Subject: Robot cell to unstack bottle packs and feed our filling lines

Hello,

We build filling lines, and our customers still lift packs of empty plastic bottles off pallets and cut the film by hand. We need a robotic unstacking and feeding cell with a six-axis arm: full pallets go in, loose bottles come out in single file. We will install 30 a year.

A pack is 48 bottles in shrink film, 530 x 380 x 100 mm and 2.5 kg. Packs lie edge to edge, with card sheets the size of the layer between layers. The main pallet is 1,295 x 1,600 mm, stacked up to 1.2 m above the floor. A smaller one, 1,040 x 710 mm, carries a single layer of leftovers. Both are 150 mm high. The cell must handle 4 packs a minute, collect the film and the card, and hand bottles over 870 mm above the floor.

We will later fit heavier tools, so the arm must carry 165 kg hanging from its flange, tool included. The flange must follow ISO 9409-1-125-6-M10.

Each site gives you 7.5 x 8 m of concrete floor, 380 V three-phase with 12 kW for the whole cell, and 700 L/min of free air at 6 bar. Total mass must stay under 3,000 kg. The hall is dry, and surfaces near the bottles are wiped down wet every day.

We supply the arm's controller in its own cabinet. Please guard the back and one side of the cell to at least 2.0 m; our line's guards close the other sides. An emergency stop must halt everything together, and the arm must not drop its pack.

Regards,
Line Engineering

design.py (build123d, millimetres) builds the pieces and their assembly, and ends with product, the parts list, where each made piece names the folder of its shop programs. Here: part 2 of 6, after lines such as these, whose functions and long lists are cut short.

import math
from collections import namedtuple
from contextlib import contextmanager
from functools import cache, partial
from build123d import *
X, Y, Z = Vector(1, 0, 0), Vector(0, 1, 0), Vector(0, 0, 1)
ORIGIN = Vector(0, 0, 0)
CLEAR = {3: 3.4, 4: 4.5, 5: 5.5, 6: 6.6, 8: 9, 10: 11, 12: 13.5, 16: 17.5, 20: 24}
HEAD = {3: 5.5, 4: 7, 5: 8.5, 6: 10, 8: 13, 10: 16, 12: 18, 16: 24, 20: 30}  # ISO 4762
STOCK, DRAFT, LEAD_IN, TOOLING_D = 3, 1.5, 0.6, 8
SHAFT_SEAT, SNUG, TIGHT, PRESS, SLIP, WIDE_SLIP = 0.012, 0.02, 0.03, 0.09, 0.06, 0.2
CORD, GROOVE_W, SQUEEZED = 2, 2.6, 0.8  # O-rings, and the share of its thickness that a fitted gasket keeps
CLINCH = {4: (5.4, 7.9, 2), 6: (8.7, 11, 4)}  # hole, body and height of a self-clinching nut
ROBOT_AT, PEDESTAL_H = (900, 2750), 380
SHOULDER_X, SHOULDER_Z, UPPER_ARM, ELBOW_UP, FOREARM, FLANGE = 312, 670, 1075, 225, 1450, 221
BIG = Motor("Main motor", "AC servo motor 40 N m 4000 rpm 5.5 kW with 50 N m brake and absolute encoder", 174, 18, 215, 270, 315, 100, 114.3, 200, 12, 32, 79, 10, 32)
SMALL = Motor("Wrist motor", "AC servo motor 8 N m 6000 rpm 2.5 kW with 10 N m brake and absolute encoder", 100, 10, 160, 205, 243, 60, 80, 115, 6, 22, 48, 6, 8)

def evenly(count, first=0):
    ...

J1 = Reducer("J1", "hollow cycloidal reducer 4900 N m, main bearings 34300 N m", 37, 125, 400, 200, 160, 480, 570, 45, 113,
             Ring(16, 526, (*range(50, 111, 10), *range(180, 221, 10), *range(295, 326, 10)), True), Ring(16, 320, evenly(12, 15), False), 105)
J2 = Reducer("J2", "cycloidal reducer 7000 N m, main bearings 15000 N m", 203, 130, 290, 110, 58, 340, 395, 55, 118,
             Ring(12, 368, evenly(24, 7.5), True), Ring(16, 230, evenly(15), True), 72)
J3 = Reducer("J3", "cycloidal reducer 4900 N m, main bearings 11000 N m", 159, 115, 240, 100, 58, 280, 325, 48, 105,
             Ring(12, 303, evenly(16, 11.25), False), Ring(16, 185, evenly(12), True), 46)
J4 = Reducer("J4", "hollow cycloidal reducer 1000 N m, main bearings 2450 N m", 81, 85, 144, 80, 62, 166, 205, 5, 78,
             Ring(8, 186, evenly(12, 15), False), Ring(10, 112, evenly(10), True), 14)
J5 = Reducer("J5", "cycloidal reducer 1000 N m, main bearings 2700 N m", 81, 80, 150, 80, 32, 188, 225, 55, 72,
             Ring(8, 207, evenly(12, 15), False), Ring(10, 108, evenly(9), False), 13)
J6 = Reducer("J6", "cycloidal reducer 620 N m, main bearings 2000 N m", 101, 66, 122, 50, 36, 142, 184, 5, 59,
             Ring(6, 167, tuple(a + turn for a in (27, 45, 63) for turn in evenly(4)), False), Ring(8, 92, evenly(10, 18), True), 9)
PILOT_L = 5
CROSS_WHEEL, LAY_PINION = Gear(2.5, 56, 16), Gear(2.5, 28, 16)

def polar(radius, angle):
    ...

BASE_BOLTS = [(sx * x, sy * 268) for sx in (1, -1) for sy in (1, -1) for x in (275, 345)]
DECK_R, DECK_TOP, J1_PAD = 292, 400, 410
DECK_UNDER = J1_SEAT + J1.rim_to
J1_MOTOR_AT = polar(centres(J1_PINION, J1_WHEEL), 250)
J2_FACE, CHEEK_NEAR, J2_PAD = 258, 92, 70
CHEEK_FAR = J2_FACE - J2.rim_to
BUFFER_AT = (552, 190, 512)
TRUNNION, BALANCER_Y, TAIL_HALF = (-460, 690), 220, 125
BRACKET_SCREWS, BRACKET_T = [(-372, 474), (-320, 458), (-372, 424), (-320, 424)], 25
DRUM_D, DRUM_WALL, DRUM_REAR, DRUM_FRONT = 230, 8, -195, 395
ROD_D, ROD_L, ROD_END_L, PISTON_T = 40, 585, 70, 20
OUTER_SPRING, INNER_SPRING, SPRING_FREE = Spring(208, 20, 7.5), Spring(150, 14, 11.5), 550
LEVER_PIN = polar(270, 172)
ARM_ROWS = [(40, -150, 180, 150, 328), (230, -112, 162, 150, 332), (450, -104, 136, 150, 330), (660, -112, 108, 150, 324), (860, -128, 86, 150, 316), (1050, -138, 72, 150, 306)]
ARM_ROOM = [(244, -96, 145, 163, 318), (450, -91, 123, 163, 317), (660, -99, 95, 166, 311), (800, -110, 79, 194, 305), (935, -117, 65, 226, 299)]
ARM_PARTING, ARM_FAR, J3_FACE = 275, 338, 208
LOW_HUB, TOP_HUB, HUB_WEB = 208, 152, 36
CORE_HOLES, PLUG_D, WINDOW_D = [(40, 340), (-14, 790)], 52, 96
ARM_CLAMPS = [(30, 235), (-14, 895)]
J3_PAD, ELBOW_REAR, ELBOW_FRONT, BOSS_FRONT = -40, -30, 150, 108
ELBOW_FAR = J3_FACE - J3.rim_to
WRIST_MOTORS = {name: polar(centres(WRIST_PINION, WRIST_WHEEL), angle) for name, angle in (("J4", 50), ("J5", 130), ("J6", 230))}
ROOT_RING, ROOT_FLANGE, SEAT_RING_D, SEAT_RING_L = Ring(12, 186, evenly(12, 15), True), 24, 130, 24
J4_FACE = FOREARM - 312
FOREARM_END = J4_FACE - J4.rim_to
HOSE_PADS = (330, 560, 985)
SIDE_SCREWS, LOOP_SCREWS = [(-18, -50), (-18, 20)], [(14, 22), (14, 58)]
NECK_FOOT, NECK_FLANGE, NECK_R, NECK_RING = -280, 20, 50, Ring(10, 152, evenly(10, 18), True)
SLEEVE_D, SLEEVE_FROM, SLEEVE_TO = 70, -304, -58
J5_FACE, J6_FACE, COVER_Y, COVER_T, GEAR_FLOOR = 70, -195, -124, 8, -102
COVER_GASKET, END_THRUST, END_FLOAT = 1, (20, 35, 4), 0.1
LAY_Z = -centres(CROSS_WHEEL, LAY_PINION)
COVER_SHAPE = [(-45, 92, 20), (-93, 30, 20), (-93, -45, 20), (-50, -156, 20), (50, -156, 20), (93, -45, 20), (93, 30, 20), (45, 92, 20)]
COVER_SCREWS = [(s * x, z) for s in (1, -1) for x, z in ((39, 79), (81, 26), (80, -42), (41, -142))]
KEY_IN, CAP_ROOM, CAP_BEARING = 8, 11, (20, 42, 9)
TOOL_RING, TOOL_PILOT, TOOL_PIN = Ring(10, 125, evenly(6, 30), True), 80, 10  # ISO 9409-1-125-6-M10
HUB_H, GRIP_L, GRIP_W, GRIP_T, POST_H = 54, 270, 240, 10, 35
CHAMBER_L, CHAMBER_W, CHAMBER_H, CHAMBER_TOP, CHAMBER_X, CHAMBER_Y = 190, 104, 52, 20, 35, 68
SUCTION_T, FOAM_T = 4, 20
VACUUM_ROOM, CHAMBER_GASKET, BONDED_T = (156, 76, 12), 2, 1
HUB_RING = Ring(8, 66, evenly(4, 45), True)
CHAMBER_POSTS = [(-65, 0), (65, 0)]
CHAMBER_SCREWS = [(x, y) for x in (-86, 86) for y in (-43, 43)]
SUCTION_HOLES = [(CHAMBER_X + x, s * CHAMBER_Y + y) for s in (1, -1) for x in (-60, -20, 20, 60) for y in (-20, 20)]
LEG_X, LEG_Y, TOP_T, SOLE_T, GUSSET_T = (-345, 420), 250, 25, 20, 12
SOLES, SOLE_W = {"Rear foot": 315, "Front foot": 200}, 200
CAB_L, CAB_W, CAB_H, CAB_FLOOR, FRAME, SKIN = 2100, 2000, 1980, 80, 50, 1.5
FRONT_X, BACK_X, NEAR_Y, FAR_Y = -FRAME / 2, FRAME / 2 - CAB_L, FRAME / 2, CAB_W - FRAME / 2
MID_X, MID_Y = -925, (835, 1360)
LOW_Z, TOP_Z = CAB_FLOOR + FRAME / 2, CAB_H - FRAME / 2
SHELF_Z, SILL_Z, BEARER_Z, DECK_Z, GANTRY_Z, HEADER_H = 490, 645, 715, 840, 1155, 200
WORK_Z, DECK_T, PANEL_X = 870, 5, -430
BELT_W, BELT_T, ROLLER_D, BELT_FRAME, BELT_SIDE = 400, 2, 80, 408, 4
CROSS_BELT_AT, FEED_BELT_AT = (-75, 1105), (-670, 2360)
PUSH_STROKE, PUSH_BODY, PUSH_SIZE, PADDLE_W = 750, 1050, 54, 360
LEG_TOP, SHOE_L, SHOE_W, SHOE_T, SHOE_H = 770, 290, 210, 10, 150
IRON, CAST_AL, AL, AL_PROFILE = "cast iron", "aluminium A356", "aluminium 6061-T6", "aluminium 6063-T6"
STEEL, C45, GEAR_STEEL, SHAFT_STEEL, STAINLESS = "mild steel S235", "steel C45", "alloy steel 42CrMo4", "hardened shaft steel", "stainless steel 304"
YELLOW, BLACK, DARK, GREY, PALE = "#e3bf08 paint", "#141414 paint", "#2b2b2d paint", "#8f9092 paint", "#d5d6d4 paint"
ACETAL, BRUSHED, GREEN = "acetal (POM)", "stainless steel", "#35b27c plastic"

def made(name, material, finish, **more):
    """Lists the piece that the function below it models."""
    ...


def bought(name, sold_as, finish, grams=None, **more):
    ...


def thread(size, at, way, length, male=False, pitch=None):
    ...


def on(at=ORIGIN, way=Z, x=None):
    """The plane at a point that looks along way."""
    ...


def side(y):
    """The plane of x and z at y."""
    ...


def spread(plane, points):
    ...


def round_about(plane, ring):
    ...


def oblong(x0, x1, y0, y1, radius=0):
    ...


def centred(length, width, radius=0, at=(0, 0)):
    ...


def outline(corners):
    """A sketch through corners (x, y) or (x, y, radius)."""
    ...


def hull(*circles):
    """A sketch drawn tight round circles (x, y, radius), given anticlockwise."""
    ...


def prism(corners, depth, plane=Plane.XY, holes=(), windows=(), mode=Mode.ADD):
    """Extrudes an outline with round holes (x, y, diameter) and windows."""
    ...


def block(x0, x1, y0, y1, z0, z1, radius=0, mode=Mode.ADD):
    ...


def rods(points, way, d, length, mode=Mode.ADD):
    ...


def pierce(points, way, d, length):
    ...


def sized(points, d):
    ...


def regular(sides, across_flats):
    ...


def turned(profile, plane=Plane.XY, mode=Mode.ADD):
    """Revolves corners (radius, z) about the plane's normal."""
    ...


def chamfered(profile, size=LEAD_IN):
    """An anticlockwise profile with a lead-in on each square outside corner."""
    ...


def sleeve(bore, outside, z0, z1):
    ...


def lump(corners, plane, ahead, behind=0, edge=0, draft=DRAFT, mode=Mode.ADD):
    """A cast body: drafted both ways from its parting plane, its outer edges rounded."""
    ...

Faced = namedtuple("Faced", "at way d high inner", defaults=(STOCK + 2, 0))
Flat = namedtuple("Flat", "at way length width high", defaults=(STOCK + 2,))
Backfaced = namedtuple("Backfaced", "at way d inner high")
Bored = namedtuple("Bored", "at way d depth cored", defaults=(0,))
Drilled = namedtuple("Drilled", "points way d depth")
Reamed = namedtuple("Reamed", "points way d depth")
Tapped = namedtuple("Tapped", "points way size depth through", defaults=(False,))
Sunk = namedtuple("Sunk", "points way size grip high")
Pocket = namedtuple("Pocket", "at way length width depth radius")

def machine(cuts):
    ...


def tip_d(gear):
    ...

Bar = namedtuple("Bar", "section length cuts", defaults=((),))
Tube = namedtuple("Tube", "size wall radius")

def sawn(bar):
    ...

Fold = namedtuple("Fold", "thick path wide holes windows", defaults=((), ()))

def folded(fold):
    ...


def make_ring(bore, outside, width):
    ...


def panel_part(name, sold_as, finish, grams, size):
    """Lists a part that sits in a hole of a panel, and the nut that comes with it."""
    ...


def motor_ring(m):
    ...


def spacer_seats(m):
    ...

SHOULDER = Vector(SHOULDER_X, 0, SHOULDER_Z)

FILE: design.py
J1_MOTOR = on((*J1_MOTOR_AT, J1_PAD), -Z, -X)
J2_MOTOR = on(SHOULDER + Y * J2_PAD, Y, -Z)
J2_SEAT = on(SHOULDER + Y * J2_FACE, -Y)
DECK_GRIP, CHEEK_GRIP = 52, 36
MAST_SCREWS = [(-140, 0, DECK_TOP - 2), (-110, 0, DECK_TOP - 2)]
RAIL_SCREWS = [(x, 205, DECK_TOP - 2) for x in (-5, 25)]
J1_GREASE, J2_GREASE = [(*polar(160, a), DECK_TOP + 4) for a in (80, 105, 130, 155)], [SHOULDER + Vector(x, CHEEK_NEAR - 9, 132) for x in (-40, 40)]
TURRET_PORTS = [Tapped(J1_GREASE, Z, 10, 30, True), Tapped(J2_GREASE, -Y, 10, 38, True)]
BUFFER_SEAT = Faced(BUFFER_AT, Z, 54)
TURRET_CUTS = [
    *TURRET_PORTS,
    Faced((0, 0, DECK_UNDER), -Z, 2 * DECK_R + 36, inner=460), Bored((0, 0, DECK_UNDER), -Z, J1.body, J1.thick - J1.rim_to + 2, 465),
    Flat(J1_MOTOR.origin, Z, 200, 200, 10), Bored(J1_MOTOR.origin, Z, BIG.pilot, 42), Tapped(round_about(J1_MOTOR, motor_ring(BIG)), Z, 12, 25),
    Faced((0, 0, DECK_TOP), Z, 150, 40, 100), Bored((0, 0, DECK_TOP), Z, 130, 12, 110),
    Sunk(round_about(on((0, 0, DECK_UNDER + DECK_GRIP)), J1.case)[::-1], Z, 16, DECK_GRIP, 70),
    Flat((-118, 0, DECK_TOP - 2), Z, 100, 64, 18), Tapped(MAST_SCREWS, Z, 8, 14), Flat((10, 235, DECK_TOP - 2), Z, 80, 110, 12), Tapped(RAIL_SCREWS, Z, 8, 14),
    BUFFER_SEAT, Tapped([BUFFER_AT], Z, 10, 18),
    Flat(J2_MOTOR.origin, -Y, 210, 210), Bored(J2_MOTOR.origin, -Y, BIG.pilot, 10, 90), Tapped(round_about(J2_MOTOR, motor_ring(BIG)), -Y, 12, 25),
    Sunk(round_about(J2_SEAT.offset(J2.rim_to + CHEEK_GRIP), J2.case), -Y, 12, CHEEK_GRIP, 30),
    Faced(SHOULDER + Y * CHEEK_FAR, Y, J2.rim + 22, inner=300), Bored(SHOULDER + Y * CHEEK_FAR, Y, J2.body, J2.thick - J2.rim_to + 2, 300),
    Flat((-357, BALANCER_Y - TAIL_HALF, 466), -Y, 130, 140), Flat((-295, BALANCER_Y + TAIL_HALF, 425), Y, 240, 210),
    *[Tapped(spread(side(BALANCER_Y + s * TAIL_HALF), BRACKET_SCREWS), Y * s, 16, 28) for s in (1, -1)]]
CHEEK = [(SHOULDER_X, SHOULDER_Z, 206), (115, 400, 40), (365, 400, 34)]
HORN = [(385, 425, 14), (592, 482, 14), (592, 517, 10), (474, 517, 10)]
TAIL = [(-400, 335, 25), (-190, 335, 14), (-190, 435, 14), (-400, 512, 25)]


@cache
def turret_casting():
    with BuildPart() as turret:
        turned([(0, DECK_UNDER - STOCK), (DECK_R, DECK_UNDER - STOCK), (DECK_R - 2, 372, 20), (232, DECK_TOP, 40), (0, DECK_TOP + 11)], on(x=-X))
        loft([on((0, 0, z)) * outline(oblong(x0, x1, y0, 138, r)) for z, x0, x1, y0, r in ((318, 60, 330, -95, 50), (365, 62, 402, -105, 60), (420, 72, 406, -40, 50), (470, 90, 410, 62, 25))], ruled=True)
        lump(hull(*CHEEK), side(CHEEK_NEAR + 20), 20, CHEEK_FAR + STOCK - CHEEK_NEAR - 20, 5)
        turned([(0, 0), (165, 0), (120, 14), (0, 14)], on(SHOULDER + Y * (CHEEK_NEAR + 1), -Y))
        lump(centred(190, 190, 24, (SHOULDER_X, SHOULDER_Z)), side(CHEEK_NEAR + 5), CHEEK_NEAR + 5 - J2_PAD + STOCK)
        lump(HORN, side(CHEEK_NEAR + 20), 16, 118, 6)
        lump(TAIL, side(BALANCER_Y - TAIL_HALF + 12), 12 + STOCK, 2 * TAIL_HALF - 12.5 + STOCK, 4)
        lump(oblong(-384, -230, BALANCER_Y - 85, BALANCER_Y + 85, 20), on((0, 0, 330)), 116, edge=10, mode=Mode.SUBTRACT)
        lump(centred(196, 196, 24, J1_MOTOR_AT), on((0, 0, 350)), J1_PAD + STOCK - 350)
        turned([(0, DECK_UNDER - 20), (236, DECK_UNDER - 20), (234, 374, 14), (58, 374), (58, DECK_TOP + 20), (0, DECK_TOP + 20)], mode=Mode.SUBTRACT)
        for room, deep in (([(252, 338, 14), (322, 338, 14), (372, 386, 14), (252, 386, 14)], 210), (oblong(110, 378, 400, 446, 14), 130)):
            lump(room, side(CHEEK_FAR + 10), deep, edge=8, mode=Mode.SUBTRACT)
        turned([(0, -5), (158, -5), (156, 22, 5), (48, 30), (48, 90), (0, 90)], on(SHOULDER + Y * CHEEK_FAR, -Y), Mode.SUBTRACT)
    return turret.part


@made("Turret", IRON, YELLOW)
def make_turret():
    with BuildPart() as turret:
        add(turret_casting())
        machine(TURRET_CUTS)
    return turret.part


MAST = Fold(8, [(-155, 4), (-74, 4), (-74, 60), (-39, 95), (-39, 150)], 44, [(x, 4, 22, CLEAR[8]) for x, _, _ in MAST_SCREWS])
MAST_CUTS = [Tapped([(-35, 132, 22)], X, 8, 8, True)]


@made("Harness mast", STEEL, BLACK)
def make_harness_mast():
    with BuildPart() as mast:
        folded(MAST)
        machine(MAST_CUTS)
    return mast.part


RAIL_CLAMPS = [(10, 290, 8), (130, 400, 8)]
HARNESS_RAIL_CUTS = [Tapped(RAIL_CLAMPS, Z, 8, 8, True)]


@made("Harness rail", STEEL, BLACK)
def make_harness_rail():
    with BuildPart() as rail:
        prism([(-20, 190, 5), (40, 190, 5), (40, 375, 40), (155, 375, 10), (155, 425, 10), (-20, 425, 80)], 8, holes=[(x, y, CLEAR[8]) for x, y, _ in RAIL_SCREWS])
        machine(HARNESS_RAIL_CUTS)
    return rail.part


# ---------------------------------------------------------------- motor covers: the rim on z = 0, the crown above it, or below it on the wrist motor cover
Hood = namedtuple("Hood", "corners high notches screws")
HOOD_WALL, HOOD_EDGE = 6, 12


def clipped(x0, x1, y0, y1, cut):
    return [(x, y, 24) for x, y in ((x0 + cut, y0), (x1 - cut, y0), (x1, y0 + cut), (x1, y1 - cut), (x1 - cut, y1), (x0 + cut, y1), (x0, y1 - cut), (x0, y0 + cut))]


BIG_SEATS = [p[1] for p in spacer_seats(BIG)]
J1_HOOD = Hood(oblong(-195, 185, -135, 103, 24), 285, [], [(0, y) for y in BIG_SEATS])
J2_HOOD = Hood(clipped(-140, 140, -108, 114, 42), 318, [oblong(-45, 45, -130, -85)], [(x, 0) for x in BIG_SEATS])
J3_HOOD = Hood(clipped(-150, 106, -188, 106, 32), 318, [], [(x, 0) for x in BIG_SEATS])
WRIST_HOOD = Hood(clipped(-185, 122, -190, 132, 30), 252, [oblong(-200, 200, -220, -117), oblong(40, 200, -220, -50)],
                  [(WRIST_MOTORS["J5"][0], WRIST_MOTORS["J5"][1] + spacer_seats(SMALL)[0][1]), *[(y + math.copysign(spacer_seats(SMALL)[0][1], y), z) for y, z in (WRIST_MOTORS["J4"], WRIST_MOTORS["J6"])]])


def hood_notches(hood, way, mode):
    for notch in hood.notches:
        lump(notch, Plane.XY, *(hood.high + (5 if way < 0 else -16), 0)[::way], mode=mode)


def hood_casting(hood, way=1):
    with BuildPart() as cover:
        lump(hood.corners, Plane.XY, *(hood.high, 0)[::way], edge=HOOD_EDGE)
        lump(Face(outline(hood.corners).outer_wire().offset_2d(-HOOD_WALL)), Plane.XY, *(hood.high - HOOD_WALL, 0)[::way], edge=HOOD_EDGE - HOOD_WALL, mode=Mode.SUBTRACT)
        hood_notches(hood, way, Mode.SUBTRACT)
    return cover.part


def hood_cuts(hood, way=1):
    return [Drilled([(*p, way * hood.high) for p in hood.screws], Z * way, CLEAR[6], HOOD_WALL)]


def motor_cover(hood, way=1):
    with BuildPart() as cover:
        add(hood_casting(hood, way))
        machine(hood_cuts(hood, way))
    return cover.part


@made("J1 motor cover", CAST_AL, YELLOW)
def make_j1_motor_cover():
    return motor_cover(J1_HOOD)


@made("J2 motor cover", CAST_AL, YELLOW)
def make_j2_motor_cover():
    return motor_cover(J2_HOOD)


@made("J3 motor cover", CAST_AL, YELLOW)
def make_j3_motor_cover():
    return motor_cover(J3_HOOD)


@made("Wrist motor cover", CAST_AL, YELLOW)
def make_wrist_motor_cover():
    return motor_cover(WRIST_HOOD, -1)


# ================================================================ balancer: z from the trunnions toward the lever
DRUM_BORE, LID_SPIGOT, STUB_D = DRUM_D - 2 * DRUM_WALL, 18, 24
LID_WAYS = [X, Y, -X, -Y]
DRUM_CUTS = [*[Drilled([way * (DRUM_D / 2) + Z * (DRUM_REAR + 9)], way, CLEAR[6], DRUM_WALL + 1) for way in LID_WAYS], *[Drilled([way * (DRUM_D / 2)], way, STUB_D, DRUM_WALL + 2) for way in (Y, -Y)]]
LID_R = DRUM_BORE / 2 - 0.3
FRONT_LID = chamfered([(21, -LID_SPIGOT), (LID_R, -LID_SPIGOT), (LID_R, 0), (DRUM_D / 2, 0), (DRUM_D / 2, 8), (45, 22), (22, 22), (22, 22 - BRACKET_T), (21, 22 - BRACKET_T)], 0.4)
REAR_LID = chamfered([(0, 4), (30, 4), (30, -LID_SPIGOT), (LID_R, -LID_SPIGOT), (LID_R, 0), (DRUM_D / 2, 0), (DRUM_D / 2, 10), (104, 24), (70, 34), (0, 34)])
REAR_LID_CUTS = [Tapped([way * LID_R - Z * 9], way, 6, 14) for way in LID_WAYS]
GUIDE_IN, GUIDE_OUT, PISTON_R = INNER_SPRING.outer / 2 + 1, OUTER_SPRING.outer / 2 - OUTER_SPRING.wire - 1, DRUM_BORE / 2 - 0.6
PISTON = chamfered([(11, 0), (GUIDE_IN, 0), (GUIDE_IN, -12), (GUIDE_OUT, -12), (GUIDE_OUT, 0), (PISTON_R, 0), (PISTON_R, PISTON_T), (11, PISTON_T)])
ROD_CUTS = [Tapped([ORIGIN], -Z, 20, 36), Tapped([(0, 0, ROD_L)], Z, 24, 44)]
STUB_L = TAIL_HALF + BRACKET_T + 0.5 - DRUM_D / 2
TRUNNION_STUB = chamfered([(0, -6), (STUB_D / 2 - 0.1, -6), (STUB_D / 2 - 0.1, 0), (30, 0), (30, 9.5), (ROD_D / 2, 9.5), (ROD_D / 2, STUB_L), (0, STUB_L)])
TRUNNION_CUTS = [Tapped([(0, 0, STUB_L)], Z, 10, 18)]
TRUNNION_CAP = chamfered([(5.5, 0), (45, 0), (45, 10), (38, 16), (9, 16), (9, 5), (5.5, 5)])
LEVER_STUD = chamfered([(9.5, -8), (15 - SLIP / 2, -8), (15 - SLIP / 2, 0), (28, 0), (28, 23.5), (ROD_D / 2, 23.5), (ROD_D / 2, 52.5), (9.5, 52.5)])
STUD_WASHER = chamfered(sleeve(17.5, 56, 0, 8))
BALANCER_BRACKET_CUTS = [Bored((*TRUNNION, BRACKET_T), Z, 44, BRACKET_T + 0.5, 40)]


@made("Balancer drum", STEEL, YELLOW)
def make_balancer_drum():
    with BuildPart() as drum:
        turned(sleeve(DRUM_BORE, DRUM_D, DRUM_REAR, DRUM_FRONT), on(x=X + Y))
        machine(DRUM_CUTS)
    return drum.part


@made("Front lid", STEEL, YELLOW)
def make_front_lid():
    with BuildPart() as lid:
        turned(FRONT_LID)
    return lid.part


@made("Rear lid", AL, YELLOW)
def make_rear_lid():
    with BuildPart() as lid:
        turned(REAR_LID)
        machine(REAR_LID_CUTS)
    return lid.part


@made("Spring piston", STEEL, "blackened steel")
def make_spring_piston():
    with BuildPart() as piston:
        turned(PISTON)
    return piston.part


@made("Trunnion", STEEL, "steel")
def make_trunnion():
    with BuildPart() as trunnion:
        turned(TRUNNION_STUB)
        machine(TRUNNION_CUTS)
    return trunnion.part


@made("Trunnion cap", STEEL, BLACK)
def make_trunnion_cap():
    with BuildPart() as cap:
        turned(TRUNNION_CAP)
    return cap.part


@made("Lever stud", GEAR_STEEL, "blackened steel")
def make_lever_stud():
    with BuildPart() as stud:
        turned(LEVER_STUD)
    return stud.part


@made("Stud cap", C45, "blackened steel")
def make_stud_cap():
    with BuildPart() as cap:
        turned(STUD_WASHER)
    return cap.part


@made("Balancer rod", SHAFT_STEEL, "steel")
def make_balancer_rod():
    with BuildPart() as rod:
        rods([ORIGIN], Z, ROD_D, ROD_L)
        machine(ROD_CUTS)
    return rod.part


@bought("Rod end", "rod end with plain bearing, bore 40, M24", "steel", 1500, threads=[thread(24, (0, 0, -ROD_END_L), -Z, 40, True)])
def make_rod_end():
    with BuildPart() as eye:
        turned(chamfered(sleeve(0, 84, -14, 14), 2), side(0))
        block(-18, 18, -13, 13, -ROD_END_L, -30, 5)
        rods([(0, 0, -ROD_END_L)], -Z, 24, 40)
        pierce([(0, -14, 0)], Y, ROD_D + SLIP, 28)
    return eye.part


@made("Balancer bracket", STEEL, YELLOW)
def make_balancer_bracket():
    with BuildPart() as bracket:
        prism(hull((*TRUNNION, 56), (-478, 600, 28), (-378, 424, 26), (-320, 424, 26), (-320, 470, 26)), BRACKET_T, holes=sized(BRACKET_SCREWS, 18))
        machine(BALANCER_BRACKET_CUTS)
    return bracket.part


# ================================================================ upper arm
ELBOW = Vector(0, 0, UPPER_ARM)
LEVER_SEAT = Vector(LEVER_PIN[0], J2_FACE, LEVER_PIN[1])
PLUG_SEATS = [Vector(x, y, z) for (x, z), y in zip(CORE_HOLES, (152, 172))]
UPPER_ARM_CUTS = [
    *[cut for r, at, d in ((J2, Y * J2_FACE, 320), (J3, ELBOW + Y * J3_FACE, 270)) for cut in (
        Faced(at, -Y, d), Bored(at, -Y, r.pilot, PILOT_L + 1), Sunk(round_about(on(at + Y * (HUB_WEB - 3), -Y), r.carrier), Y, 16, HUB_WEB - 3, 6))],
    Faced(LEVER_SEAT, -Y, 70), Bored(LEVER_SEAT, -Y, 30, 9), Tapped([LEVER_SEAT + Y * 9], -Y, 16, 34),
    *[cut for at in PLUG_SEATS for cut in (Faced(at, -Y, PLUG_D + 10, 24, 40), Bored(at, -Y, PLUG_D, 8, 40))],
    *[Faced(p, Y, 50) for p in spread(side(ARM_FAR), ARM_CLAMPS)], Tapped(spread(side(ARM_FAR), ARM_CLAMPS), Y, 8, 12)]
UPPER_ARM_TOOLING = [Drilled(spread(side(352), [polar(175, a) for a in (225, 315)]), Y, TOOLING_D, 93), Drilled([(x, 315, 920) for x in (-85, 45)], Y, TOOLING_D, 110)]


def arm_section(z, x0, x1, y0, y1, radius):
    near, far = (math.tan(math.radians(2)) * abs(y - ARM_PARTING) for y in (y0, y1))
    return on((0, 0, z)) * outline([(x0, ARM_PARTING), (x0 + near, y0, radius), (x1 - near, y0, radius), (x1, ARM_PARTING), (x1 - far, y1, radius), (x0 + far, y1, radius)])


@cache
def upper_arm_casting():
    with BuildPart() as arm:
        loft([arm_section(*row, 26) for row in ARM_ROWS])
        turned([(0, 140), (228, 140), (207, J2_FACE + 4, 6), (0, J2_FACE + 4)], on(ORIGIN, Y, -Z), Mode.SUBTRACT)
        turned([(0, 140), (345, 140), (168, J3_FACE + 4), (0, J3_FACE + 4)], on(ELBOW, Y, Z), Mode.SUBTRACT)
        lump(hull((*LEVER_PIN, 48), (-90, 12, 110)), side(ARM_PARTING), ARM_PARTING - J2_FACE + STOCK, 42, 8)
        for at, seam, radius, face, far, r in ((ORIGIN, -Z, LOW_HUB, J2_FACE, 352, J2), (ELBOW, Z, TOP_HUB, J3_FACE, 326, J3)):
            room = r.carrier.pcd / 2 + 28
            turned([(0, face - STOCK), (r.hub / 2, face - STOCK), (r.hub / 2 + 6, face + 2), (radius - 3, face + 2, 6), (radius, ARM_PARTING), (radius - 6, far, 20), (0, far)], on(at, Y, seam))
            turned([(0, face + HUB_WEB), (room, face + HUB_WEB, 10), (room + 4, far + 1), (0, far + 1)], on(at, Y, seam), Mode.SUBTRACT)
        lump(centred(44, 20, at=(0, 10 - LOW_HUB)), side(ARM_PARTING), 11, 11, draft=3)  # gate pad
        lump(centred(70, 70, 8, (18, 570)), side(156), 10, draft=10)
        loft([arm_section(*row, 15) for row in ARM_ROOM], mode=Mode.SUBTRACT)
        pierce(spread(side(140), CORE_HOLES), Y, PLUG_D - 8, 100)
        pierce(spread(side(260), CORE_HOLES), Y, WINDOW_D, 90)
        for p in spread(side(ARM_FAR + STOCK), ARM_CLAMPS):
            turned([(0, -32), (22, -32), (15, 0), (0, 0)], on(p, Y))
    return arm.part


@made("Upper arm", IRON, YELLOW)
def make_upper_arm():
    with BuildPart() as arm:
        add(upper_arm_casting())
        machine(UPPER_ARM_CUTS + UPPER_ARM_TOOLING)
    return arm.part


@bought("Core plug", "ribbed rubber blanking plug for a 52 mm hole", "black rubber", 14, material="rubber EPDM")
def make_core_plug():
    with BuildPart() as plug:
        turned([(0, 0), (23, 0), (23, -7), *[p for z in (-7, -4) for p in ((PLUG_D / 2, z), (PLUG_D / 2 + 0.5, z + 2), (PLUG_D / 2, z + 2))], (PLUG_D / 2, 0), (30, 0), (29, 3), (0, 3)])
    return plug.part


# ================================================================ elbow and forearm
def along_forearm(x, way=X):
    return on((x, 0, ELBOW_UP), way)


J3_SEAT, J3_MOTOR = side(J3_FACE), on((0, J3_PAD, 0), Y, -Z)
WRIST_MOTOR = {axis: on((ELBOW_REAR, y, ELBOW_UP + z), X, -Y if axis == "J5" else -Z) for axis, (y, z) in WRIST_MOTORS.items()}
GREASE_PLUGS = [(55, -110, 305), (70, -110, 150), (2, -110, 305), (2, -110, 150)]
ROOT_CLAMP = (82, -110, 255)
ELBOW_PORTS = [Tapped([(ELBOW_REAR - 8, y, ELBOW_UP + z) for y, z in ((45, -15), (20, -45))], -X, 10, 28, True),
               Tapped(spread(side(62), [polar(114, a) for a in (180, 270)]), -Y, 10, 20, True), Tapped([(40, -112, 262)], -Y, 10, 22, True), Tapped([(40, 102, 262)], Y, 10, 16, True)]
ELBOW_CUTS = [
    *ELBOW_PORTS,
    Faced((0, ELBOW_FAR, 0), Y, J3.rim + 20, inner=230), Bored((0, ELBOW_FAR, 0), Y, J3.body, J3.thick - J3.rim_to + 2, 240), Tapped(round_about(side(ELBOW_FAR), J3.case), Y, 12, 26),
    Flat(J3_MOTOR.origin + Vector(6, 0, -8), -Y, 232, 196), Bored(J3_MOTOR.origin, -Y, BIG.pilot, 10, 90), Tapped(round_about(J3_MOTOR, motor_ring(BIG)), -Y, 12, 25),
    *[Faced(p, -Y, 24) for p in (*GREASE_PLUGS, ROOT_CLAMP)], Tapped(GREASE_PLUGS, -Y, 10, 12.5), Tapped([ROOT_CLAMP], -Y, 8, 10),
    *[cut for seat in WRIST_MOTOR.values() for cut in (Flat(seat.origin, -X, 106, 106, 10), Bored(seat.origin, -X, SMALL.pilot, 22, 60), Tapped(round_about(seat, motor_ring(SMALL)), -X, 6, 12))],
    Faced(along_forearm(ELBOW_FRONT).origin, X, 240, inner=110), Bored(along_forearm(ELBOW_FRONT).origin, X, SEAT_RING_D, SEAT_RING_L / 2 + 0.5, 112),
    Tapped(round_about(along_forearm(ELBOW_FRONT), ROOT_RING), X, 12, 28),
    Flat((BOSS_FRONT, 4, -4), X, 108, 176, 12), Tapped([(BOSS_FRONT, y, z) for y, z in SIDE_SCREWS + LOOP_SCREWS], X, 8, 16)]
ELBOW_PARTING = 80


@cache
def elbow_casting():
    with BuildPart() as elbow:
        turned([(0, 62), (166, 62, 10), (168, ELBOW_PARTING), (167, ELBOW_FAR + STOCK), (0, ELBOW_FAR + STOCK)], on(ORIGIN, Y, -Z))
        lump(oblong(-100, BOSS_FRONT + 6, -100, 100, 22), side(ELBOW_PARTING), ELBOW_PARTING - J3_PAD + STOCK)
        lump([(ELBOW_REAR - 8, 106, 18), (122, 106, 30), (122, 354, 40), (ELBOW_REAR - 8, 354, 18)], side(ELBOW_PARTING), ELBOW_PARTING + 112, 22, 8)
        lump(oblong(-29, -15, 114, 348, 5), side(-96), 86)
        lump(oblong(-20, 104, 80, 130, 8), side(ELBOW_PARTING), ELBOW_PARTING + 34)
        turned([(0, 100), (116, 100, 6), (110, ELBOW_FRONT + STOCK), (0, ELBOW_FRONT + STOCK)], on((0, 0, ELBOW_UP), X, Z))
        lump(centred(26, 20, at=(0, -158)), side(ELBOW_PARTING), 10, 10, draft=3)  # gate pad
        prism([(-90, -101, 16), (66, -101, 16), (66, -45, 16), (86, -25, 16), (86, 106, 16), (-90, 106, 16)], 108, along_forearm(-10), mode=Mode.SUBTRACT)
        turned([(0, 90), (84, 90), (84, 114, 10), (60, 114), (60, 170), (0, 170)], along_forearm(0), Mode.SUBTRACT)
        prism([(-84, -84, 16), (84, -84, 16), (84, 106, 16), (-4, 106, 8), (-4, 84, 8), (-84, 84, 16)], 95, side(86), mode=Mode.SUBTRACT)
        pierce([seat.origin - X * 15 for seat in WRIST_MOTOR.values()], X, 66, 40)
        turned([(0, -50), (48, -50), (48, 82), (128, 82, 6), (130, 110), (0, 110)], on(ORIGIN, Y), Mode.SUBTRACT)
    return elbow.part


@made("Elbow housing", CAST_AL, YELLOW)
def make_elbow_housing():
    with BuildPart() as elbow:
        add(elbow_casting())
        machine(ELBOW_CUTS)
    return elbow.part


SEAT_RING = chamfered([(36, 0), (SEAT_RING_D / 2 - SLIP / 2, 0), (SEAT_RING_D / 2 - SLIP / 2, SEAT_RING_L), (40 - SNUG / 2, SEAT_RING_L),
                       (40 - SNUG / 2, SEAT_RING_L - 16), (36, SEAT_RING_L - 16)])


@made("Bearing ring", C45, "blackened steel")
def make_bearing_ring():
    with BuildPart() as ring:
        turned(SEAT_RING)
    return ring.part


J4_SEAT = along_forearm(J4_FACE, -X)
HOSE_SEATS = [Vector(x, 0, ELBOW_UP + z) for x, z in zip(HOSE_PADS, (80, 80, 94))]
FOREARM_CUTS = [
    Faced(along_forearm(ELBOW_FRONT).origin, -X, 230, 10, 100), Bored(along_forearm(ELBOW_FRONT).origin, -X, SEAT_RING_D, SEAT_RING_L / 2, 106),
    Backfaced(along_forearm(ELBOW_FRONT + ROOT_FLANGE).origin, -X, 230, 165, 14), Drilled(round_about(along_forearm(ELBOW_FRONT), ROOT_RING), -X, CLEAR[12], ROOT_FLANGE),
    Faced(along_forearm(FOREARM_END).origin, X, 220, 10, 130), Bored(along_forearm(FOREARM_END).origin, X, J4.body, J4.thick - J4.rim_to + 2, 140),
    Tapped(round_about(along_forearm(FOREARM_END, -X), J4.case), X, 8, 21),
    Tapped(HOSE_SEATS, Z, 8, 10)]


@cache
def forearm_casting():
    root, end = ELBOW_FRONT - STOCK, FOREARM_END + STOCK
    with BuildPart() as forearm:
        turned([(56, root), (108, root), (108, root + 30), (82, root + 33, 5), (79, 215, 80), (69, 320, 200), (68, 950, 120), (102, 1028, 20), (102, end), (74, end),
                (74, 1025, 30), (56, 950, 100)], on((0, 0, ELBOW_UP), X, -Z))
        for seat in HOSE_SEATS:
            turned([(0, -20), (22, -20), (14, 0, 2), (0, 0)], on(seat))
    return forearm.part


@made("Forearm", CAST_AL, YELLOW)
def make_forearm():
    with BuildPart() as forearm:
        add(forearm_casting())
        machine(FOREARM_CUTS)
    return forearm.part


USER_Y, USER_FOOT, USER_SOCKETS = -260, -120, [(170, 15), (170, -30)]
USER_BRACKET = Fold(3, [(BOSS_FRONT + 1.5, -4), (BOSS_FRONT + 1.5, USER_Y), (205, USER_Y)], 170,
                    [*[(BOSS_FRONT + 1.5, y, z - USER_FOOT, CLEAR[8]) for y, z in SIDE_SCREWS], *[(x, USER_Y, z - USER_FOOT, 20.4) for x, z in USER_SOCKETS]])
LOOP_FOOT = 5
LOOP_BRACKET = Fold(8, [(BOSS_FRONT + 4, 0), (BOSS_FRONT + 4, 58), (194, 58), (194, 125)], 72, [(BOSS_FRONT + 4, y, z - LOOP_FOOT, CLEAR[8]) for y, z in LOOP_SCREWS])
LOOP_CLAMP = Vector(198, 110, 55)
MANIFOLD_SCREWS = [(153, 54, z) for z in (16, 56)]
LOOP_BRACKET_CUTS = [Tapped([LOOP_CLAMP], X, 8, LOOP_BRACKET.thick, True), Tapped(MANIFOLD_SCREWS, -Y, 5, LOOP_BRACKET.thick, True)]


@made("User bracket", STEEL, YELLOW)
def make_user_bracket():
    with BuildPart() as bracket:
        folded(USER_BRACKET)
    return bracket.part


@made("Loop bracket", STEEL, "zinc steel")
def make_loop_bracket():
    with BuildPart() as bracket:
        folded(LOOP_BRACKET)
        machine(LOOP_BRACKET_CUTS)
    return bracket.part


@panel_part("User socket", "M23 panel socket, 12 pins, with cap", "nickel", 70, 20)
def make_user_socket():
    with BuildPart() as socket:
        turned(chamfered([(0, -14), (10, -14), (10, 0), (18, 0), (18, 4), (12, 4), (12, 16), (16, 16), (16, 40), (0, 40)]))
    return socket.part


@bought("Air manifold", "manifold with two normally open 3/2 solenoid valves 24 V, 8 mm push-in ports", "aluminium", 160)
def make_air_manifold():
    """Without current the ejectors get air, so that a stop keeps the pack on the gripper."""
    with BuildPart() as manifold:
        prism(centred(60, 40, 3), 20, holes=sized([(-20, 0), (20, 0)], CLEAR[5]))
        rods([(x, 0, 20) for x in (-8, 8)], Z, 13, 10)
        rods([(-30, 0, 10)], -X, 14, 10)
    return manifold.part


# ================================================================ wrist
ADAPTER_FOOT = J4_FACE - FOREARM
WRIST_ADAPTER = chamfered([(28, ADAPTER_FOOT + PILOT_L + 1), (J4.pilot / 2, ADAPTER_FOOT + PILOT_L + 1), (J4.pilot / 2, ADAPTER_FOOT), (88, ADAPTER_FOOT), (88, NECK_FOOT), (44 - SLIP / 2, NECK_FOOT),
                           (44 - SLIP / 2, NECK_FOOT + 8), (SLEEVE_D / 2, NECK_FOOT + 8), (SLEEVE_D / 2, SLEEVE_FROM), (28, SLEEVE_FROM)])
ADAPTER_GRIP = 19
WRIST_ADAPTER_CUTS = [Sunk(round_about(on((0, 0, ADAPTER_FOOT + ADAPTER_GRIP)), J4.carrier), Z, 10, ADAPTER_GRIP, 13), Tapped(round_about(on((0, 0, NECK_FOOT)), NECK_RING), Z, 10, NECK_FOOT - ADAPTER_FOOT, True)]
BEARING_SLEEVE = chamfered([(25, SLEEVE_FROM), ((SLEEVE_D + PRESS) / 2, SLEEVE_FROM), ((SLEEVE_D + PRESS) / 2, NECK_FOOT + 10), (34, NECK_FOOT + 12), (34, SLEEVE_TO), (27.5 - SNUG / 2, SLEEVE_TO),
                            (27.5 - SNUG / 2, SLEEVE_TO - 13), (25, SLEEVE_TO - 13)])


@made("Wrist adapter", C45, YELLOW)
def make_wrist_adapter():
    with BuildPart() as adapter:
        turned(WRIST_ADAPTER)
        machine(WRIST_ADAPTER_CUTS)
    return adapter.part


@made("Bearing sleeve", AL, "aluminium")
def make_bearing_sleeve():
    with BuildPart() as piece:
        turned(BEARING_SLEEVE)
    return piece.part


J5_SEAT, TONGUE_NEAR = on((0, J5_FACE, 0), Y), -60
WRIST_BODY_CUTS = [
    Faced((NECK_FOOT, 0, 0), -X, 190, 10, 60), Bored((NECK_FOOT, 0, 0), -X, 88, 9, 70), Backfaced((NECK_FOOT + NECK_FLANGE, 0, 0), -X, 190, 132, 12),
    Drilled(round_about(on((NECK_FOOT, 0, 0), X), NECK_RING), -X, CLEAR[10], NECK_FLANGE),
    Faced(J5_SEAT.origin, Y, 164, 10, 60), Bored(J5_SEAT.origin, Y, J5.pilot, PILOT_L + 1, 70), Tapped(round_about(J5_SEAT, J5.carrier), Y, 10, 16.5),
    Faced((0, TONGUE_NEAR, 0), -Y, 130, 8), Bored((0, TONGUE_NEAR, 0), -Y, 72, 4), Bored((0, TONGUE_NEAR + 4, 0), -Y, 48, 30)]


@cache
def wrist_body_casting():
    foot = NECK_FOOT - STOCK
    with BuildPart() as body:
        turned([(0, foot), (88, foot), (88, foot + 26), (62, foot + 29, 5), (57, -205, 100), (NECK_R, -165, 100), (NECK_R, 0), (0, 0)], on(ORIGIN, X, -Z))
        turned([(0, TONGUE_NEAR - STOCK), (59, TONGUE_NEAR - STOCK, 5), (59, 36, 10), (74, 54, 6), (74, J5_FACE + STOCK), (0, J5_FACE + STOCK)], on(ORIGIN, Y))
        pierce([ORIGIN], -X, 76, 300)
        turned([(0, -44), (46, -44, 8), (46, 40, 5), (38, 48), (38, 90), (0, 90)], on(ORIGIN, Y), Mode.SUBTRACT)
    return body.part


@made("Wrist body", IRON, YELLOW)
def make_wrist_body():
    with BuildPart() as body:
        add(wrist_body_casting())
        machine(WRIST_BODY_CUTS)
    return body.part


J6_SEAT = on((0, 0, J6_FACE))
HOUSING_UNDER, CHEEK_FACE = J6_FACE + J6.rim_to, J5_FACE + J5.rim_from
WRIST_HOUSING_PORTS = [Tapped([(x, 0, -88) for x in (-41, 41)], Z, 10, 38, True)]
WRIST_HOUSING_CUTS = [
    *WRIST_HOUSING_PORTS,
    Faced((0, CHEEK_FACE, 0), Y, 290, inner=160), Bored((0, CHEEK_FACE, 0), Y, J5.body, J5.rim_from - 3, 155), Tapped(round_about(J5_SEAT.offset(J5.rim_from), J5.case), Y, 8, 18),
    Flat((0, COVER_Y, -32), -Y, 210, 270), Tapped(spread(side(COVER_Y), COVER_SCREWS), -Y, 6, 14),
    *[Bored((0, COVER_Y, z), -Y, tip_d(gear) + 5, GEAR_FLOOR - COVER_Y, 46) for z, gear in ((0, CROSS_WHEEL), (LAY_Z, LAY_PINION))],
    *[Bored((0, GEAR_FLOOR, z), -Y, 52 - SNUG, 30, 46) for z in (0, LAY_Z)],
    Faced((0, 0, HOUSING_UNDER), -Z, J6.rim + 4, 26, 130), Bored((0, 0, HOUSING_UNDER), -Z, J6.body, J6.thick - J6.rim_to + 1, 134),
    Tapped(round_about(on((0, 0, HOUSING_UNDER)), J6.case), -Z, 6, 13)]


@cache
def wrist_housing_casting():
    under, ridge = HOUSING_UNDER - STOCK, -(NECK_R + 2) / math.cos(math.radians(35))
    eaves = ridge - 100 * math.tan(math.radians(35))
    with BuildPart() as housing:
        prism(hull((0, 0, 93), (-30, -86, 12), (30, -86, 12), (0, 0, 93), (50, 100, 12), (-50, 100, 12)), 80, on((0, 0, under)))
        prism([(-100, under - 1), (100, under - 1), (100, eaves), (0, ridge, 20), (-100, eaves)], 240, side(120), mode=Mode.INTERSECT)
        turned([(0, 28), (60, 28), (80, 50), (80, 130), (0, 130)], on(ORIGIN, Y, Z), Mode.SUBTRACT)
        turned([(86, 98), (134, 100, 10), (134, CHEEK_FACE + STOCK), (86, CHEEK_FACE + STOCK)], on(ORIGIN, Y, Z))
        prism(COVER_SHAPE, TONGUE_NEAR - 4 - COVER_Y + STOCK, side(TONGUE_NEAR - 4))
        for z, gear, deep in ((0, CROSS_WHEEL, 45), (LAY_Z, LAY_PINION, 96)):
            turned([(0, -30), (tip_d(gear) / 2 - 4, -30), (tip_d(gear) / 2 - 5, -STOCK, 3), (24, -STOCK), (24, deep), (0, deep)], on((0, GEAR_FLOOR, z), Y), Mode.SUBTRACT)
        turned([(0, -25), (68, -25), (67, 11, 3), (28, 11), (28, 36, 4), (0, 36)], on((0, 0, HOUSING_UNDER)), Mode.SUBTRACT)
    return housing.part


@made("Wrist housing", CAST_AL, YELLOW)
def make_wrist_housing():
    with BuildPart() as housing:
        add(wrist_housing_casting())
        machine(WRIST_HOUSING_CUTS)
    return housing.part


@made("Gear cover", AL, YELLOW)
def make_gear_cover():
    with BuildPart() as cover:
        prism(COVER_SHAPE, COVER_T, holes=sized(COVER_SCREWS, CLEAR[6]))
    return cover.part


@made("Cover gasket", "rubber NBR", "black rubber")
def make_cover_gasket():
    with BuildPart() as gasket:
        prism(COVER_SHAPE, COVER_GASKET, holes=sized(COVER_SCREWS, CLEAR[6]), windows=[hull(*[(0, z, tip_d(gear) / 2 + 2.5) for z, gear in ((0, CROSS_WHEEL), (LAY_Z, LAY_PINION))])])
    return gasket.part


CAP_GRIP = 12
REDUCER_CAP = chamfered([(0, CAP_ROOM + CAP_BEARING[2]), (CAP_BEARING[1] / 2, CAP_ROOM + CAP_BEARING[2]), (CAP_BEARING[1] / 2, CAP_ROOM), (J5.body / 2, CAP_ROOM),
                         (J5.body / 2, 0), (120, 0), (120, 14), (113, 22), (70, 30), (0, 30)])
REDUCER_CAP_CUTS = [Sunk(round_about(on((0, 0, CAP_GRIP)), J5.case), Z, 8, CAP_GRIP, 16)]
FLANGE_T = FLANGE + J6_FACE
TOOL_FLANGE = chamfered([(J6.pilot / 2, 0), (80, 0), (80, FLANGE_T), (TOOL_PILOT / 2, FLANGE_T), (TOOL_PILOT / 2, FLANGE_T - 8), (J6.pilot / 2, FLANGE_T - 8)])
TOOL_FLANGE_CUTS = [Sunk(round_about(on((0, 0, 10)), J6.carrier), Z, 8, 10, FLANGE_T - 10), Tapped(round_about(on((0, 0, FLANGE_T)), TOOL_RING), Z, 10, FLANGE_T, True),
                    Reamed([(TOOL_RING.pcd / 2, 0, FLANGE_T)], Z, TOOL_PIN, FLANGE_T)]


@made("Reducer cap", AL, YELLOW)
def make_reducer_cap():
    with BuildPart() as cap:
        turned(REDUCER_CAP)
        machine(REDUCER_CAP_CUTS)
    return cap.part


@made("Tool flange", C45, "nickel")
def make_tool_flange():
    with BuildPart() as flange:
        turned(TOOL_FLANGE)
        machine(TOOL_FLANGE_CUTS)
    return flange.part


# ================================================================ vacuum gripper
GRIPPER_HUB = chamfered([(20, -6), ((TOOL_PILOT - SLIP) / 2, -6), ((TOOL_PILOT - SLIP) / 2, 0), (76, 0), (76, 12), (45, 12), (45, HUB_H), (20, HUB_H)])
GRIPPER_HUB_CUTS = [Drilled(round_about(on((0, 0, 12)), TOOL_RING), Z, CLEAR[10], 12), Drilled([(TOOL_RING.pcd / 2, 0, 12)], Z, TOOL_PIN + 0.2, 12), Tapped(round_about(on((0, 0, HUB_H)), HUB_RING), Z, 8, 18)]
CHAMBER_PORTS = [(x, s * CHAMBER_W / 2, 30) for s in (1, -1) for x in (-50, 0, 50)]

def round_room(margin):
    """Length, width and corner radius of an oblong that stands this far outside the vacuum room."""
    return VACUUM_ROOM[0] + 2 * margin, VACUUM_ROOM[1] + 2 * margin, VACUUM_ROOM[2] + margin


CHAMBER_CUTS = [*[Pocket((0, 0, CHAMBER_H), Z, *room[:2], depth, room[2]) for room, depth in ((VACUUM_ROOM, CHAMBER_H - CHAMBER_TOP), (round_room(7), SQUEEZED * CHAMBER_GASKET))],
                Tapped([(*p, CHAMBER_H) for p in CHAMBER_SCREWS], Z, 5, 12), Drilled([(*p, CHAMBER_TOP) for p in CHAMBER_POSTS], Z, CLEAR[8], CHAMBER_TOP),
                Tapped([(-CHAMBER_L / 2, 0, 32)], -X, 12, 17, True), Tapped(CHAMBER_PORTS[:3], Y, 10, 14, True), Tapped(CHAMBER_PORTS[3:], -Y, 10, 14, True)]
PAD_SCREWS = [(CHAMBER_X + x, s * CHAMBER_Y + y) for s in (1, -1) for x, y in CHAMBER_SCREWS]
GRIPPER_CLAMP = (112, 0)
PLATE_POSTS = [(CHAMBER_X + x, s * CHAMBER_Y) for s in (1, -1) for x, _ in CHAMBER_POSTS]
GRIPPER_PLATE_CUTS = [Tapped([(*p, GRIP_T) for p in (*PLATE_POSTS, GRIPPER_CLAMP)], Z, 8, GRIP_T, True)]
PAD = oblong(-112, 138, -GRIP_W / 2 - 4, GRIP_W / 2 + 4, 10)


@made("Gripper hub", AL, "aluminium")
def make_gripper_hub():
    with BuildPart() as hub:
        turned(GRIPPER_HUB)
        machine(GRIPPER_HUB_CUTS)
    return hub.part


@made("Gripper plate", AL, "aluminium")
def make_gripper_plate():
    with BuildPart() as plate:
        prism(centred(GRIP_L, GRIP_W, 12), GRIP_T, holes=sized([polar(HUB_RING.pcd / 2, a) for a in HUB_RING.angles], CLEAR[8]),
              windows=[centred(56, 60, 10, (-92, s * CHAMBER_Y)) for s in (1, -1)])
        machine(GRIPPER_PLATE_CUTS)
    return plate.part


@made("Vacuum chamber", AL, "#2456a8 paint")
def make_vacuum_chamber():
    with BuildPart() as chamber:
        prism(centred(CHAMBER_L, CHAMBER_W), CHAMBER_H)
        machine(CHAMBER_CUTS)
    return chamber.part


@made("Chamber gasket", "rubber NBR", "black rubber")
def make_chamber_gasket():
    with BuildPart() as gasket:
        prism(centred(*round_room(6.4)), CHAMBER_GASKET, windows=[centred(*round_room(0.6))])
    return gasket.part


@made("Suction plate", AL, BLACK)
def make_suction_plate():
    with BuildPart() as plate:
        prism(PAD, SUCTION_T, holes=sized(PAD_SCREWS, CLEAR[5]) + sized(SUCTION_HOLES, 5))
    return plate.part


@made("Suction foam", "foam", "black rubber")
def make_suction_foam():
    with BuildPart() as foam:
        prism(PAD, FOAM_T, holes=sized(PAD_SCREWS, 16) + sized(SUCTION_HOLES, 28))
    return foam.part


@bought("Port plug", "sealing screw plug M10", "black plastic", 6, threads=[thread(10, ORIGIN, -Z, 10, True)])
def make_port_plug():
    with BuildPart() as plug:
        turned(chamfered([(0, -10), (5, -10), (5, 0), (11, 0), (11, 3), (0, 3)]))
        prism(regular(6, 5), -4, on((0, 0, 3)), mode=Mode.SUBTRACT)
    return plug.part


@bought("Ejector", "vacuum ejector with filter and silencer, 6 bar", "aluminium", 180, threads=[thread(12, ORIGIN, -Z, 12, True)])
def make_ejector():
    with BuildPart() as ejector:
        rods([ORIGIN], -Z, 12, 12)
        prism(centred(34, 34, 4), 50)
        turned([(0, 50), (12, 50), (12, 74, 4), (0, 74)])
        rods([(17, 0, 32)], X, 14, 10)
    return ejector.part


# ================================================================ pedestal
HEAVY, LIGHT = Tube(100, 6, 12), Tube(FRAME, 2, 4)
PEDESTAL_LEG = Bar(HEAVY, PEDESTAL_H - TOP_T - SOLE_T)
PEDESTAL_BEAM, PEDESTAL_TIE = Bar(HEAVY, LEG_X[1] - LEG_X[0] - HEAVY.size), Bar(HEAVY, 2 * LEG_Y - HEAVY.size)
PEDESTAL_TOP_CUTS = [Tapped([(*p, TOP_T) for p in BASE_BOLTS], Z, 20, TOP_T, True)]


@made("Pedestal leg", STEEL, BLACK)
def make_pedestal_leg():
    with BuildPart() as leg:
        sawn(PEDESTAL_LEG)
    return leg.part


@made("Pedestal beam", STEEL, BLACK)
def make_pedestal_beam():
    with BuildPart() as beam:
        sawn(PEDESTAL_BEAM)
    return beam.part


@made("Pedestal tie", STEEL, BLACK)
def make_pedestal_tie():
    with BuildPart() as tie:
        sawn(PEDESTAL_TIE)
    return tie.part


@made("Pedestal top", STEEL, BLACK)
def make_pedestal_top():
    with BuildPart() as top:
        prism(oblong(LEG_X[0] - 75, LEG_X[1] + 62, -LEG_Y - 65, LEG_Y + 65, 10), TOP_T, holes=[(0, 0, 380)])
        machine(PEDESTAL_TOP_CUTS)
    return top.part


def sole_holes(reach):
    return [(reach - 40, y) for y in (-60, 60)]


def sole(reach):
    with BuildPart() as foot:
        prism(oblong(-80, reach, -SOLE_W / 2, SOLE_W / 2, 6), SOLE_T, holes=sized(sole_holes(reach), 20))
    return foot.part


@made("Rear foot", STEEL, BLACK)
def make_rear_foot():
    return sole(SOLES["Rear foot"])


@made("Front foot", STEEL, BLACK)
def make_front_foot():
    return sole(SOLES["Front foot"])


def gusset(long, high, thick):
    with BuildPart() as web:
        prism([(12, 0), (long, 0), (long, 8), (8, high), (0, high), (0, 12)], thick)
    return web.part


@made("Foot gusset", STEEL, BLACK)
def make_foot_gusset():
    return gusset(85, 100, GUSSET_T)


@made("Knee gusset", STEEL, BLACK)
def make_knee_gusset():
    return gusset(190, 140, GUSSET_T)


def make_anchor(size, grip):
    # An anchor stud with its washer and nut; the ten diameters of it that are bonded into the floor are left out
    with BuildPart() as stud:
        turned(chamfered(sleeve(0, size, 0, grip + 1.6 * size)))
        rods([(0, 0, grip)], Z, 2 * size, 2.5)
        prism(regular(6, HEAD[size]), 0.9 * size, on((0, 0, grip + 2.5)))
    return stud.part


for name, size, grip in (("Pedestal anchor", 16, SOLE_T), ("Shoe anchor", 10, SHOE_T), ("Guide anchor", 10, 4)):
    bought(name, f"floor anchor bolt M{size} with nut and washer", "zinc steel", threads=[thread(size, (0, 0, grip), -Z, grip, True)])(partial(make_anchor, size, grip))

# ================================================================ cabinet frame
CLEAR_H = CAB_H - CAB_FLOOR - 2 * FRAME
DOOR_BAY, BELT_BAY, PANE_BAY = MID_Y[0] - NEAR_Y - FRAME, MID_Y[1] - MID_Y[0] - FRAME, FAR_Y - MID_Y[1] - FRAME
PANEL_BAY, OPEN_BAY = FRONT_X - MID_X - FRAME, MID_X - BACK_X - FRAME
BELT_SCREWS = (24 - BELT_FRAME / 2, BELT_FRAME / 2 - 24)
CRUSH_D, CRUSH_WALL = 14, 2.5


def cross_holes(places):
    return [Drilled([(0, FRAME / 2, z) for z in places], Y, CRUSH_D + 0.1, FRAME)]


PANE_SCREWS = (300, 1030, 1760)
CORNER_POST = Bar(LIGHT, CAB_H - CAB_FLOOR)
MID_POST = Bar(LIGHT, CLEAR_H)
LONG_RAIL, WIDE_RAIL = Bar(LIGHT, CAB_L - 2 * FRAME), Bar(LIGHT, CAB_W - 2 * FRAME)
SIDE_RAIL, GANTRY_TIE, SILL = Bar(LIGHT, OPEN_BAY), Bar(LIGHT, DOOR_BAY), Bar(LIGHT, BELT_BAY)
CROSS_BEARER = Bar(LIGHT, BELT_BAY, cross_holes([CROSS_BELT_AT[1] + y - MID_Y[0] - FRAME / 2 for y in BELT_SCREWS]))
FEED_BEARER = Bar(LIGHT, PANEL_BAY, cross_holes([FEED_BELT_AT[0] + x - MID_X - FRAME / 2 for x in BELT_SCREWS]))
PUSH_ENDS = (20, PUSH_BODY - 20)
PUSHER_BEAM = Bar(LIGHT, PUSH_BODY + 40, cross_holes(PUSH_ENDS))
FILM_FACE, FILM_SCREWS = 1460, (30, 400)
FILM_POST = Bar(LIGHT, CAB_H - FRAME - FILM_FACE, cross_holes(FILM_SCREWS))


@made("Corner post", STAINLESS, BRUSHED)
def make_corner_post():
    with BuildPart() as post:
        sawn(CORNER_POST)
    return post.part


@made("Mid post", STAINLESS, BRUSHED)
def make_mid_post():
    with BuildPart() as post:
        sawn(MID_POST)
    return post.part


@made("Long rail", STAINLESS, BRUSHED)
def make_long_rail():
    with BuildPart() as rail:
        sawn(LONG_RAIL)
    return rail.part


@made("Wide rail", STAINLESS, BRUSHED)
def make_wide_rail():
    with BuildPart() as rail:
        sawn(WIDE_RAIL)
    return rail.part


@made("Side rail", STAINLESS, BRUSHED)
def make_side_rail():
    with BuildPart() as rail:
        sawn(SIDE_RAIL)
    return rail.part


@made("Gantry tie", STAINLESS, BRUSHED)
def make_gantry_tie():
    with BuildPart() as tie:
        sawn(GANTRY_TIE)
    return tie.part


@made("Sill", STAINLESS, BRUSHED)
def make_sill():
    with BuildPart() as sill:
        sawn(SILL)
    return sill.part


@made("Cross bearer", STAINLESS, BRUSHED)
def make_cross_bearer():
    with BuildPart() as bearer:
        sawn(CROSS_BEARER)
    return bearer.part


@made("Feed bearer", STAINLESS, BRUSHED)
def make_feed_bearer():
    with BuildPart() as bearer:
        sawn(FEED_BEARER)
    return bearer.part


@made("Pusher beam", STAINLESS, BRUSHED)
def make_pusher_beam():
    with BuildPart() as beam:
        sawn(PUSHER_BEAM)
    return beam.part


@made("Film post", STAINLESS, BRUSHED)
def make_film_post():
    with BuildPart() as post:
        sawn(FILM_POST)
    return post.part


@made("Crush sleeve", STAINLESS, BRUSHED)
def make_crush_sleeve():
    """Stands across a tube wherever a screw clamps through it."""
    return make_ring(CRUSH_D - 2 * CRUSH_WALL, CRUSH_D, FRAME)


FOOT_PAD_T = 16
FOOT_PAD_CUTS = [Tapped([(0, 0, FOOT_PAD_T)], Z, 16, FOOT_PAD_T, True)]


@made("Foot pad", STAINLESS, BRUSHED)
def make_foot_pad():
    with BuildPart() as pad:
        prism(centred(FRAME, FRAME, 4), FOOT_PAD_T)
        machine(FOOT_PAD_CUTS)
    return pad.part


@bought("Levelling foot", "stainless levelling foot 80 mm, M16", "chrome", 380, threads=[thread(16, (0, 0, CAB_FLOOR - 1), -Z, 35, True)])
def make_levelling_foot():
    with BuildPart() as foot:
        turned([(0, 0), (40, 0), (40, 6, 3), (14, 18), (8, 24), (8, CAB_FLOOR - 1), (0, CAB_FLOOR - 1)])
        prism(regular(6, 24), 12, on((0, 0, 30)))
    return foot.part


@bought("Foot nut", "ISO4035 M16", "stainless steel")
def make_foot_nut():
    with BuildPart() as nut:
        prism([polar(12 / math.cos(math.pi / 6), a) for a in evenly(6)], 8, holes=[(0, 0, 16)])
    return nut.part


# ---------------------------------------------------------------- panels: x along the wall, y inward
def panel(width, height, holes=(), windows=(), thick=SKIN):
    t = thick / 2
    return Fold(thick, [(t, 28), (t, t), (width - t, t), (width - t, 28)], height, [(x, t, z, d) for x, z, d in holes], [(x, t, *rest) for x, *rest in windows])


ISOLATOR_AT, FAN_AT, AIR_UNIT_AT, GLAND_AT, AIR_PORT_AT, DUMP_GLAND_AT = (700, 1104), (720, 195), (330, 320), (520, 70), (110, 320), (560, 470)
FAN_SCREWS, AIR_UNIT_SCREWS = [(x, y) for x in (-70, 70) for y in (-70, 70)], [(-45, 48), (45, 48)]
SIDE_NUTS = [(c[0] + x, c[1] + z) for c, screws in ((FAN_AT, FAN_SCREWS), (AIR_UNIT_AT, AIR_UNIT_SCREWS)) for x, z in screws]
SIDE_PANEL = panel(PANEL_BAY, CLEAR_H, [(*ISOLATOR_AT, 22.4), (*GLAND_AT, 22.4), (*AIR_PORT_AT, 16.4), (*DUMP_GLAND_AT, 12.4), *sized(SIDE_NUTS, CLINCH[4][0])], [(*FAN_AT, 124, 124)], 2)
SKIRT_PANEL = panel(OPEN_BAY, SHELF_Z - LOW_Z - FRAME, windows=[(740, 70, 120, 70)])
SILL_PANEL, HEADER_PANEL = panel(BELT_BAY, SILL_Z - LOW_Z - FRAME), panel(DOOR_BAY, HEADER_H)
DOOR_GAP, LOCK_AT, HINGE_Z = 4, (40, 1100), (200, 930, 1660)
DOOR = panel(DOOR_BAY - 2 * DOOR_GAP, CLEAR_H - HEADER_H - 2 * DOOR_GAP, [(*LOCK_AT, 22.4)])
# Switchgear on the mounting plate: sold as, width, height, depth, grams, place
DEVICES = {"Breaker": ("circuit breaker 3 x 16 A 400 V", 54, 86, 70, 380, (150, 1250)), "Contactor": ("safety contactor 3 x 32 A 400 V, coil 24 V", 56, 86, 90, 520, (150, 950)),
           "Inverter": ("frequency inverter 380 V with four outputs of 0.4 kW", 200, 180, 140, 3200, (200, 600)), "Power supply": ("power supply 380 V to 24 V 10 A with fuse", 80, 124, 120, 900, (350, 1250)),
           "Safety relay": ("two-channel safety relay 24 V with monitored reset", 56, 100, 110, 220, (350, 950)), "PLC": ("programmable controller 24 V with Ethernet and short-circuit-proof 2 A outputs", 200, 100, 75, 650, (580, 950)),
           "Valve island": ("valve island 24 V, four 5/2 valves and a closed-centre 5/3 valve", 200, 80, 60, 900, (580, 560)), "Earth bar": ("earth terminal bar", 80, 40, 40, 90, (400, 600)),
           "Fuse block": ("distribution terminal block 24 V with a 6.3 A fuse and three 2 A fuses", 160, 60, 50, 200, (580, 1250))}
EARTH_AT = (420, 470)


def device_screws(name):
    return [(s * (DEVICES[name][1] / 2 + 7), 0) for s in (1, -1)]


WAYS_OUT = {"motors": (200, 330), "hoses": (580, 330)}
DEVICE_NUTS = [(DEVICES[name][5][0] + x, DEVICES[name][5][1] + FRAME) for name in DEVICES for x, _ in device_screws(name)]
MOUNTING_PLATE = panel(DOOR_BAY, CLEAR_H + 2 * FRAME, [*[(x, z + FRAME, 50) for x, z in WAYS_OUT.values()], *sized(DEVICE_NUTS, CLINCH[4][0])], thick=2)


@made("Side panel", STAINLESS, BRUSHED)
def make_side_panel():
    with BuildPart() as panel:
        folded(SIDE_PANEL)
    return panel.part


@made("Skirt panel", STAINLESS, BRUSHED)
def make_skirt_panel():
    with BuildPart() as panel:
        folded(SKIRT_PANEL)
    return panel.part


@made("Sill panel", STAINLESS, BRUSHED)
def make_sill_panel():
    with BuildPart() as panel:
        folded(SILL_PANEL)
    return panel.part


@made("Header panel", STAINLESS, BRUSHED)
def make_header_panel():
    with BuildPart() as panel:
        folded(HEADER_PANEL)
    return panel.part


@made("Door", STAINLESS, BRUSHED)
def make_door():
    with BuildPart() as door:
        folded(DOOR)
    return door.part


@made("Mounting plate", STAINLESS, BRUSHED)
def make_mounting_plate():
    with BuildPart() as plate:
        folded(MOUNTING_PLATE)
    return plate.part


@bought("Earth stud", "stainless flanged weld stud M6 with earthing nut", "chrome", material=STAINLESS)
def make_earth_stud():
    with BuildPart() as stud:
        turned([(0, 0), (7, 0), (7, 2), (3, 2), (3, 14), (0, 14)])
        prism(regular(6, HEAD[6]), 5, on((0, 0, 3.2)))
    return stud.part


@bought("Cable grommet", "open grommet for a 50 mm hole", "black rubber", 9, material="rubber EPDM")
def make_cable_grommet():
    with BuildPart() as grommet:
        turned([(22, -8, 1), (24.5, -8), (25.7, -2), (25, -2), (25, 0), (29, 0), (29, 3), (22, 3, 2)])
    return grommet.part


def sheet(length, width, thick, holes=(), windows=(), cuts=()):
    with BuildPart() as plate:
        prism(oblong(0, length, 0, width, 2), thick, holes=holes, windows=windows)
        machine(cuts)
    return plate.part


@made("Partition", STAINLESS, BRUSHED)
def make_partition():
    return sheet(-PANEL_X - FRAME - 10, CLEAR_H + FRAME, SKIN)  # the fan's air leaves the switchgear between it and the roof
